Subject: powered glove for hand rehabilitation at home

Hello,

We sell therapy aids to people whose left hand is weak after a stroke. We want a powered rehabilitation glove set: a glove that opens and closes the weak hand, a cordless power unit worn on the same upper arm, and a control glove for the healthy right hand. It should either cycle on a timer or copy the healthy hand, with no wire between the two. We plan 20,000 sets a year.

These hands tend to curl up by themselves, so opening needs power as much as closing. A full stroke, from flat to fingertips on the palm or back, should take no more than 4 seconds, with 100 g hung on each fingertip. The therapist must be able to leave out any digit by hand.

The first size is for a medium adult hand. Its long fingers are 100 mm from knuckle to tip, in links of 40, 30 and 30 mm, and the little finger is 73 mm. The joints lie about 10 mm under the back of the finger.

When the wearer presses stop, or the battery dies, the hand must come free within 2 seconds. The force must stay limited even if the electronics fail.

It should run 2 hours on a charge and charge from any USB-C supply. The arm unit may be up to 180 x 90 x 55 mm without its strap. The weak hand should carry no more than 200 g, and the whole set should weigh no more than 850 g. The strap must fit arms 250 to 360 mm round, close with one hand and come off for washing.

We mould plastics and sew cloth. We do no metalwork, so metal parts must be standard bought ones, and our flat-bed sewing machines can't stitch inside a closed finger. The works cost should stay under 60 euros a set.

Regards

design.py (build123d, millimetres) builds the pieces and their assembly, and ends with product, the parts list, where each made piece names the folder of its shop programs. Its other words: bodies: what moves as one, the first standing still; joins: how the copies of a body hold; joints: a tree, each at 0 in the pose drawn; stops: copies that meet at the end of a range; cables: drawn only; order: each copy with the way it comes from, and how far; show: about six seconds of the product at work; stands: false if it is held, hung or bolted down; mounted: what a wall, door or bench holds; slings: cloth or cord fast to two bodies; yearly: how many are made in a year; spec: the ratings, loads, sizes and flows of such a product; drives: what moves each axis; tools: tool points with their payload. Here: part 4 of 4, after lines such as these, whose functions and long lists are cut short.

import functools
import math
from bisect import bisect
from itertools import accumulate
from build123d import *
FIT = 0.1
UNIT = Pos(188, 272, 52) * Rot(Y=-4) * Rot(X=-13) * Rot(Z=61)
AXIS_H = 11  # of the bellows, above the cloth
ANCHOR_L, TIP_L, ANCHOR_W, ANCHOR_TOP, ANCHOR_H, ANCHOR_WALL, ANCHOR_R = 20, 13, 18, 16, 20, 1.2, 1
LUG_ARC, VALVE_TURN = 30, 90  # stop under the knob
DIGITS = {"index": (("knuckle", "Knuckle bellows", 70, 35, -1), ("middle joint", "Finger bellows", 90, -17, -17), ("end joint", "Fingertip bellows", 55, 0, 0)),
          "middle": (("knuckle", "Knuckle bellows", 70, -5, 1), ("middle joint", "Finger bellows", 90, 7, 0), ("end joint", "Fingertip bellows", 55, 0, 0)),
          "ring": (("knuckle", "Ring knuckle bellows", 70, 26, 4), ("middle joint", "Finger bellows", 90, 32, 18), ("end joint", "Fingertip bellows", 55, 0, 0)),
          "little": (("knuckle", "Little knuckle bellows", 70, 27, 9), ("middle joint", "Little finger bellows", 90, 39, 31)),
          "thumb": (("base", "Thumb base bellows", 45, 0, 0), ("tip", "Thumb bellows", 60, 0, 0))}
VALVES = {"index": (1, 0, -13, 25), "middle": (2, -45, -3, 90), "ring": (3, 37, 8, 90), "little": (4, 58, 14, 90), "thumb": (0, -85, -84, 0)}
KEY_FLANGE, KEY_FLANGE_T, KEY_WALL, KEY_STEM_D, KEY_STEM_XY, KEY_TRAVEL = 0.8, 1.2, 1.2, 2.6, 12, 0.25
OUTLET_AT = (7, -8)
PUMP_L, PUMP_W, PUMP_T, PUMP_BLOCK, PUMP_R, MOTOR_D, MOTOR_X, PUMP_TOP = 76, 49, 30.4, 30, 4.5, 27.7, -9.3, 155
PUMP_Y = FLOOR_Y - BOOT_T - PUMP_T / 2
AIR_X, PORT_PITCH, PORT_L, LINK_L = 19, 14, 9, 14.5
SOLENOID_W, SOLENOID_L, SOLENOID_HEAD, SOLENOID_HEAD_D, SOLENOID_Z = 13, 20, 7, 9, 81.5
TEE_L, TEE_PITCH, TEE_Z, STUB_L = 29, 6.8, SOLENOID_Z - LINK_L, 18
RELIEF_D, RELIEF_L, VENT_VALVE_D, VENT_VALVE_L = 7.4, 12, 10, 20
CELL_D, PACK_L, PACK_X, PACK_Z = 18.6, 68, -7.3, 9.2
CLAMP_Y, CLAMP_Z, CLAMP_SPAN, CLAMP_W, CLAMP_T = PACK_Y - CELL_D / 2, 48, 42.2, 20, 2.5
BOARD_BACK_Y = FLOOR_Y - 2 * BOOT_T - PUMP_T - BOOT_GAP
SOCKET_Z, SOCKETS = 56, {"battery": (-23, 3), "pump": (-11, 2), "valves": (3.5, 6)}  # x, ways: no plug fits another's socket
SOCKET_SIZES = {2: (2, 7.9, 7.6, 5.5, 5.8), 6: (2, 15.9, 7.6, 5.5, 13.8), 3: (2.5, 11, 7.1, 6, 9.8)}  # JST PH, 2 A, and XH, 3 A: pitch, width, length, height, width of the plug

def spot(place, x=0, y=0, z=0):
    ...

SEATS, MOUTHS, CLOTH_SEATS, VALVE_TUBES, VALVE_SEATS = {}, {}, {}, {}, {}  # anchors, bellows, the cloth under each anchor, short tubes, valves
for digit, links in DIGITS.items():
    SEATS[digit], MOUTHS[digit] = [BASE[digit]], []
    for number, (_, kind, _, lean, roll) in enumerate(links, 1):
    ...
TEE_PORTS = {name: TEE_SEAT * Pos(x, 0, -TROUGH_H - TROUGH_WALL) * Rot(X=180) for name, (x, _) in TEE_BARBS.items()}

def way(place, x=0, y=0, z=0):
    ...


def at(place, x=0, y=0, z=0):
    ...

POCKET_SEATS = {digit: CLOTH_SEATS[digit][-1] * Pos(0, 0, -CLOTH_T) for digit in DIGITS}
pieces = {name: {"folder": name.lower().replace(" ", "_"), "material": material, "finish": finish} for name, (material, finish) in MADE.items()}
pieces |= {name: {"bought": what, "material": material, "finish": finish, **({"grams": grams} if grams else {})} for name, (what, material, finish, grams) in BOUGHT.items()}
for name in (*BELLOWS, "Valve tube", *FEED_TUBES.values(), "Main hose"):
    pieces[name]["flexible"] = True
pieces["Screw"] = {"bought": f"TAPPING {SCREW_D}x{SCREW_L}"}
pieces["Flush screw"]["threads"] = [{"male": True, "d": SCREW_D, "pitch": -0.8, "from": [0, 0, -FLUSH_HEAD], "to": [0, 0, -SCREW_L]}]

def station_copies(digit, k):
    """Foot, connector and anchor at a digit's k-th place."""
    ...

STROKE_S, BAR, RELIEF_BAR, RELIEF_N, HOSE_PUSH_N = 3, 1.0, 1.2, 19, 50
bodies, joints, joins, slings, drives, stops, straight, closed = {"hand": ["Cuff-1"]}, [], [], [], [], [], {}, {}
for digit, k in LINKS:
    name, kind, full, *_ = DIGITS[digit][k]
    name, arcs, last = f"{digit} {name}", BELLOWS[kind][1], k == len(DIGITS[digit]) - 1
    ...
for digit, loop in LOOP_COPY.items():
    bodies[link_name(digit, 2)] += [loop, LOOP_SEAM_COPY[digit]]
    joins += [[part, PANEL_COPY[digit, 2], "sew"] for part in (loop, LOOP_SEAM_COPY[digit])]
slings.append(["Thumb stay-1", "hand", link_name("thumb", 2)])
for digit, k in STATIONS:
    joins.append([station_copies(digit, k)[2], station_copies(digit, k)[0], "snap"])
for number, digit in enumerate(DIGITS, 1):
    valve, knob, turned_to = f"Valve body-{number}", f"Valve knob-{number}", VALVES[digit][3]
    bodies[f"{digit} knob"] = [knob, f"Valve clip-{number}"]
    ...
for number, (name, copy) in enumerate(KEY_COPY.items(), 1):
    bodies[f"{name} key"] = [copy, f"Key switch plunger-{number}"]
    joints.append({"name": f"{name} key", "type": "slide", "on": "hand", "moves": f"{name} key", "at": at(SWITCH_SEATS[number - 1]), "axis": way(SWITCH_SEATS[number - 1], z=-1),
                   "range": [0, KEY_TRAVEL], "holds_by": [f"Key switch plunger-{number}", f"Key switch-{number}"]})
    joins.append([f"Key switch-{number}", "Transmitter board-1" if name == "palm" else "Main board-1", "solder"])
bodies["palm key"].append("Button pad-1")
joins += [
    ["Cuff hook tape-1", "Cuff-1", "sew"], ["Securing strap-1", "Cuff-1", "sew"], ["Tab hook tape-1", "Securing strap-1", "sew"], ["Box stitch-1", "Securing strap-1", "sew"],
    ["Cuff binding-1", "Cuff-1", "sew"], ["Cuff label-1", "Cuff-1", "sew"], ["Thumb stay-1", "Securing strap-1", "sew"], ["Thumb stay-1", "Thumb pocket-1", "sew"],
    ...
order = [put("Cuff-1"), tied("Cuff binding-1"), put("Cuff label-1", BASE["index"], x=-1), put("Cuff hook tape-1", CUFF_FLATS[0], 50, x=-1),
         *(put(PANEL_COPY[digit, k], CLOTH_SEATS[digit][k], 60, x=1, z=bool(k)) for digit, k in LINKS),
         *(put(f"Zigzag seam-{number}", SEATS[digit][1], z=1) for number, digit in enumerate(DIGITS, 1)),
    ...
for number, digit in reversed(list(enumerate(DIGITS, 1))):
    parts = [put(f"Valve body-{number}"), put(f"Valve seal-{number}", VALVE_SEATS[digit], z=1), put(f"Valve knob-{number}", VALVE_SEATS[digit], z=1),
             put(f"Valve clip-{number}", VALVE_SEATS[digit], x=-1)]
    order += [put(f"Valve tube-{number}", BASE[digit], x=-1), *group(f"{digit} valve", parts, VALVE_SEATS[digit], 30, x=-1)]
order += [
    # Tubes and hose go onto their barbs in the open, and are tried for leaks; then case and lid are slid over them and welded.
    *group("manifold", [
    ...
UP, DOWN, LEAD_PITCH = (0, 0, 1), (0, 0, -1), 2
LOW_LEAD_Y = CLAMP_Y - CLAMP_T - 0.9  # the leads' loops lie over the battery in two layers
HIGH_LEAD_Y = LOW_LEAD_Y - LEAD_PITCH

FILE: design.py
def lead(socket, pin, loops, *ending, d=1.1):
    """A wire from a way of a plug. Each loop (z, step along x, y) turns it back; ending: points and ways up to its terminal."""
    x, ways = SOCKETS[socket]
    pitch, _, _, height, _ = SOCKET_SIZES[ways]
    x, y, going = x + (pin - (ways + 1) / 2) * pitch, BOARD_BACK_Y + height / 2 - 0.3, 1
    points = [((x, y, SOCKET_Z + 2), UP)]
    for z, step, to_y in loops:
        crown = (x + step / 2, (y + to_y) / 2, z + going * math.hypot(step, to_y - y) / 2)
        points += [((x, y, z), (0, 0, going)), (crown, (step, to_y - y, 0)), ((x + step, to_y, z), (0, 0, -going))]
        x, y, going = x + step, to_y, -going
    finish = "white rubber" if (socket, pin) == ("battery", 3) else "red rubber" if pin % 2 else "black rubber"
    return {"d": d, "finish": finish, "through": [["hand", at(UNIT, *point), way(UNIT, *toward)] for point, toward in (*points, *ending)]}


SOLENOID_LEAD_X, SOLENOID_LOOPS = AIR_X - SOLENOID_W / 2 + 1.3, [(61, -8, HIGH_LEAD_Y), (40, 9, LOW_LEAD_Y)]
VENT_TAIL = spot(TEE_PORTS["vent"], z=STUB_L + VENT_VALVE_L)
cables = [*(lead("battery", pin, [(61, 6, LOW_LEAD_Y), (16, 9, LOW_LEAD_Y)], ((PACK_X + (pin - 2) * LEAD_PITCH, CLAMP_Y + FIT, 26), (0, 1, 1)), d=1.3) for pin in (1, 2, 3)),
          *(lead("pump", pin, [(61, -4, LOW_LEAD_Y), (36, 8, LOW_LEAD_Y)], ((x, LOW_LEAD_Y, 62), UP), ((MOTOR_X + tab, PUMP_Y - 9, PUMP_TOP - PUMP_L), UP))
            for pin, x, tab in ((1, -8, -8), (2, -6, 8))),
          *(lead("valves", 1 + k, SOLENOID_LOOPS, ((k * LEAD_PITCH, LOW_LEAD_Y, 60), UP), ((SOLENOID_LEAD_X, PUMP_Y - 11 + k * LEAD_PITCH, SOLENOID_Z), UP)) for k in (0, 1)),
          *(lead("valves", 3 + k, SOLENOID_LOOPS, (((2 + k) * LEAD_PITCH, LOW_LEAD_Y, 57), UP), ((13, -4, 70 - k * LEAD_PITCH), (2, 2, 1)),  # over the keel
                 ((SOLENOID_LEAD_X, PUMP_Y + 1.5 + k * LEAD_PITCH, SOLENOID_Z), UP)) for k in (0, 1)),
          *(lead("valves", 5 + k, [(61, -4, LOW_LEAD_Y)], ((6 + k * LEAD_PITCH, LOW_LEAD_Y, 39), DOWN), ((11 + k * LEAD_PITCH, -3, 29), (1, 0, -1)),  # over the keel
                 ((15 + 1.4 * k, 3, 16), (0, 1, -1)), ((15 + 1.4 * k, 9, 12), (0, 1, 0)), ((VENT_TAIL.X - 3 + 1.4 * k, VENT_TAIL.Y + 2, VENT_TAIL.Z), UP)) for k in (0, 1))]

OPEN_VALVES = {f"{digit} valve": -VALVES[digit][3] for digit in DIGITS}
FIST = {name: round(0.6 * end) for name, end in closed.items()} | {"thumb base": 12}  # the fingertips meet the palm after 180 degrees in all, the thumb the index finger
product = {
    "name": "Pneumatic hand rehabilitation glove set", "yearly": 20000, "pieces": pieces, "bodies": bodies, "joins": joins, "joints": joints, "stops": stops,
    "slings": slings, "drives": drives, "cables": cables, "order": order,
    "tools": [{"on": station_copies(digit, len(DIGITS[digit]))[2], "at": at(POCKET_SEATS[digit]), "payload_kg": 0.1} for digit in DIGITS],
    "show": [{"move": OPEN_VALVES, "seconds": 0.8}, {"move": {"start key": KEY_TRAVEL}, "seconds": 0.2}, {"move": {"start key": 0}, "light": True, "seconds": 0.2},
             {"move": straight, "seconds": 1.5}, {"move": FIST, "seconds": 1.5}, {"move": straight, "seconds": 1.3}, {"move": {name: 0 for name in straight}, "seconds": 1.3}],
    "stands": False, "mounted": ["Cuff-1", "Control back-1"],
    "spec": {"grams": 696, "volts": 3.7, "watts": 8, "run_hours": 2,
             "loads": [*({"in": copy, "bar": RELIEF_BAR} for copy in ("Distributor-1", "Air tee-1", "Valve body-1")),
                       {"on": "Hose coupling-1", "newtons": HOSE_PUSH_N, "way": way(UNIT, z=1), "at": at(UNIT, *OUTLET_AT)},
                       {"on": "Blind connector-2", "newtons": RELIEF_N, "way": way(SEATS["middle"][-1], x=1), "at": at(SEATS["middle"][-1], -TIP_L / 2, 0, AXIS_H)}],
             "flows": [{"of": "air", "bar": BAR, "in": at(UNIT, *OUTLET_AT, 1), "out": at(SEATS[digit][-1], -4, 0, AXIS_H), "open": {f"{digit} valve": -VALVES[digit][3]},
                        "shut": {f"{digit} valve": VALVE_TURN - VALVES[digit][3]}, "bore": 1.2} for digit in DIGITS]}}
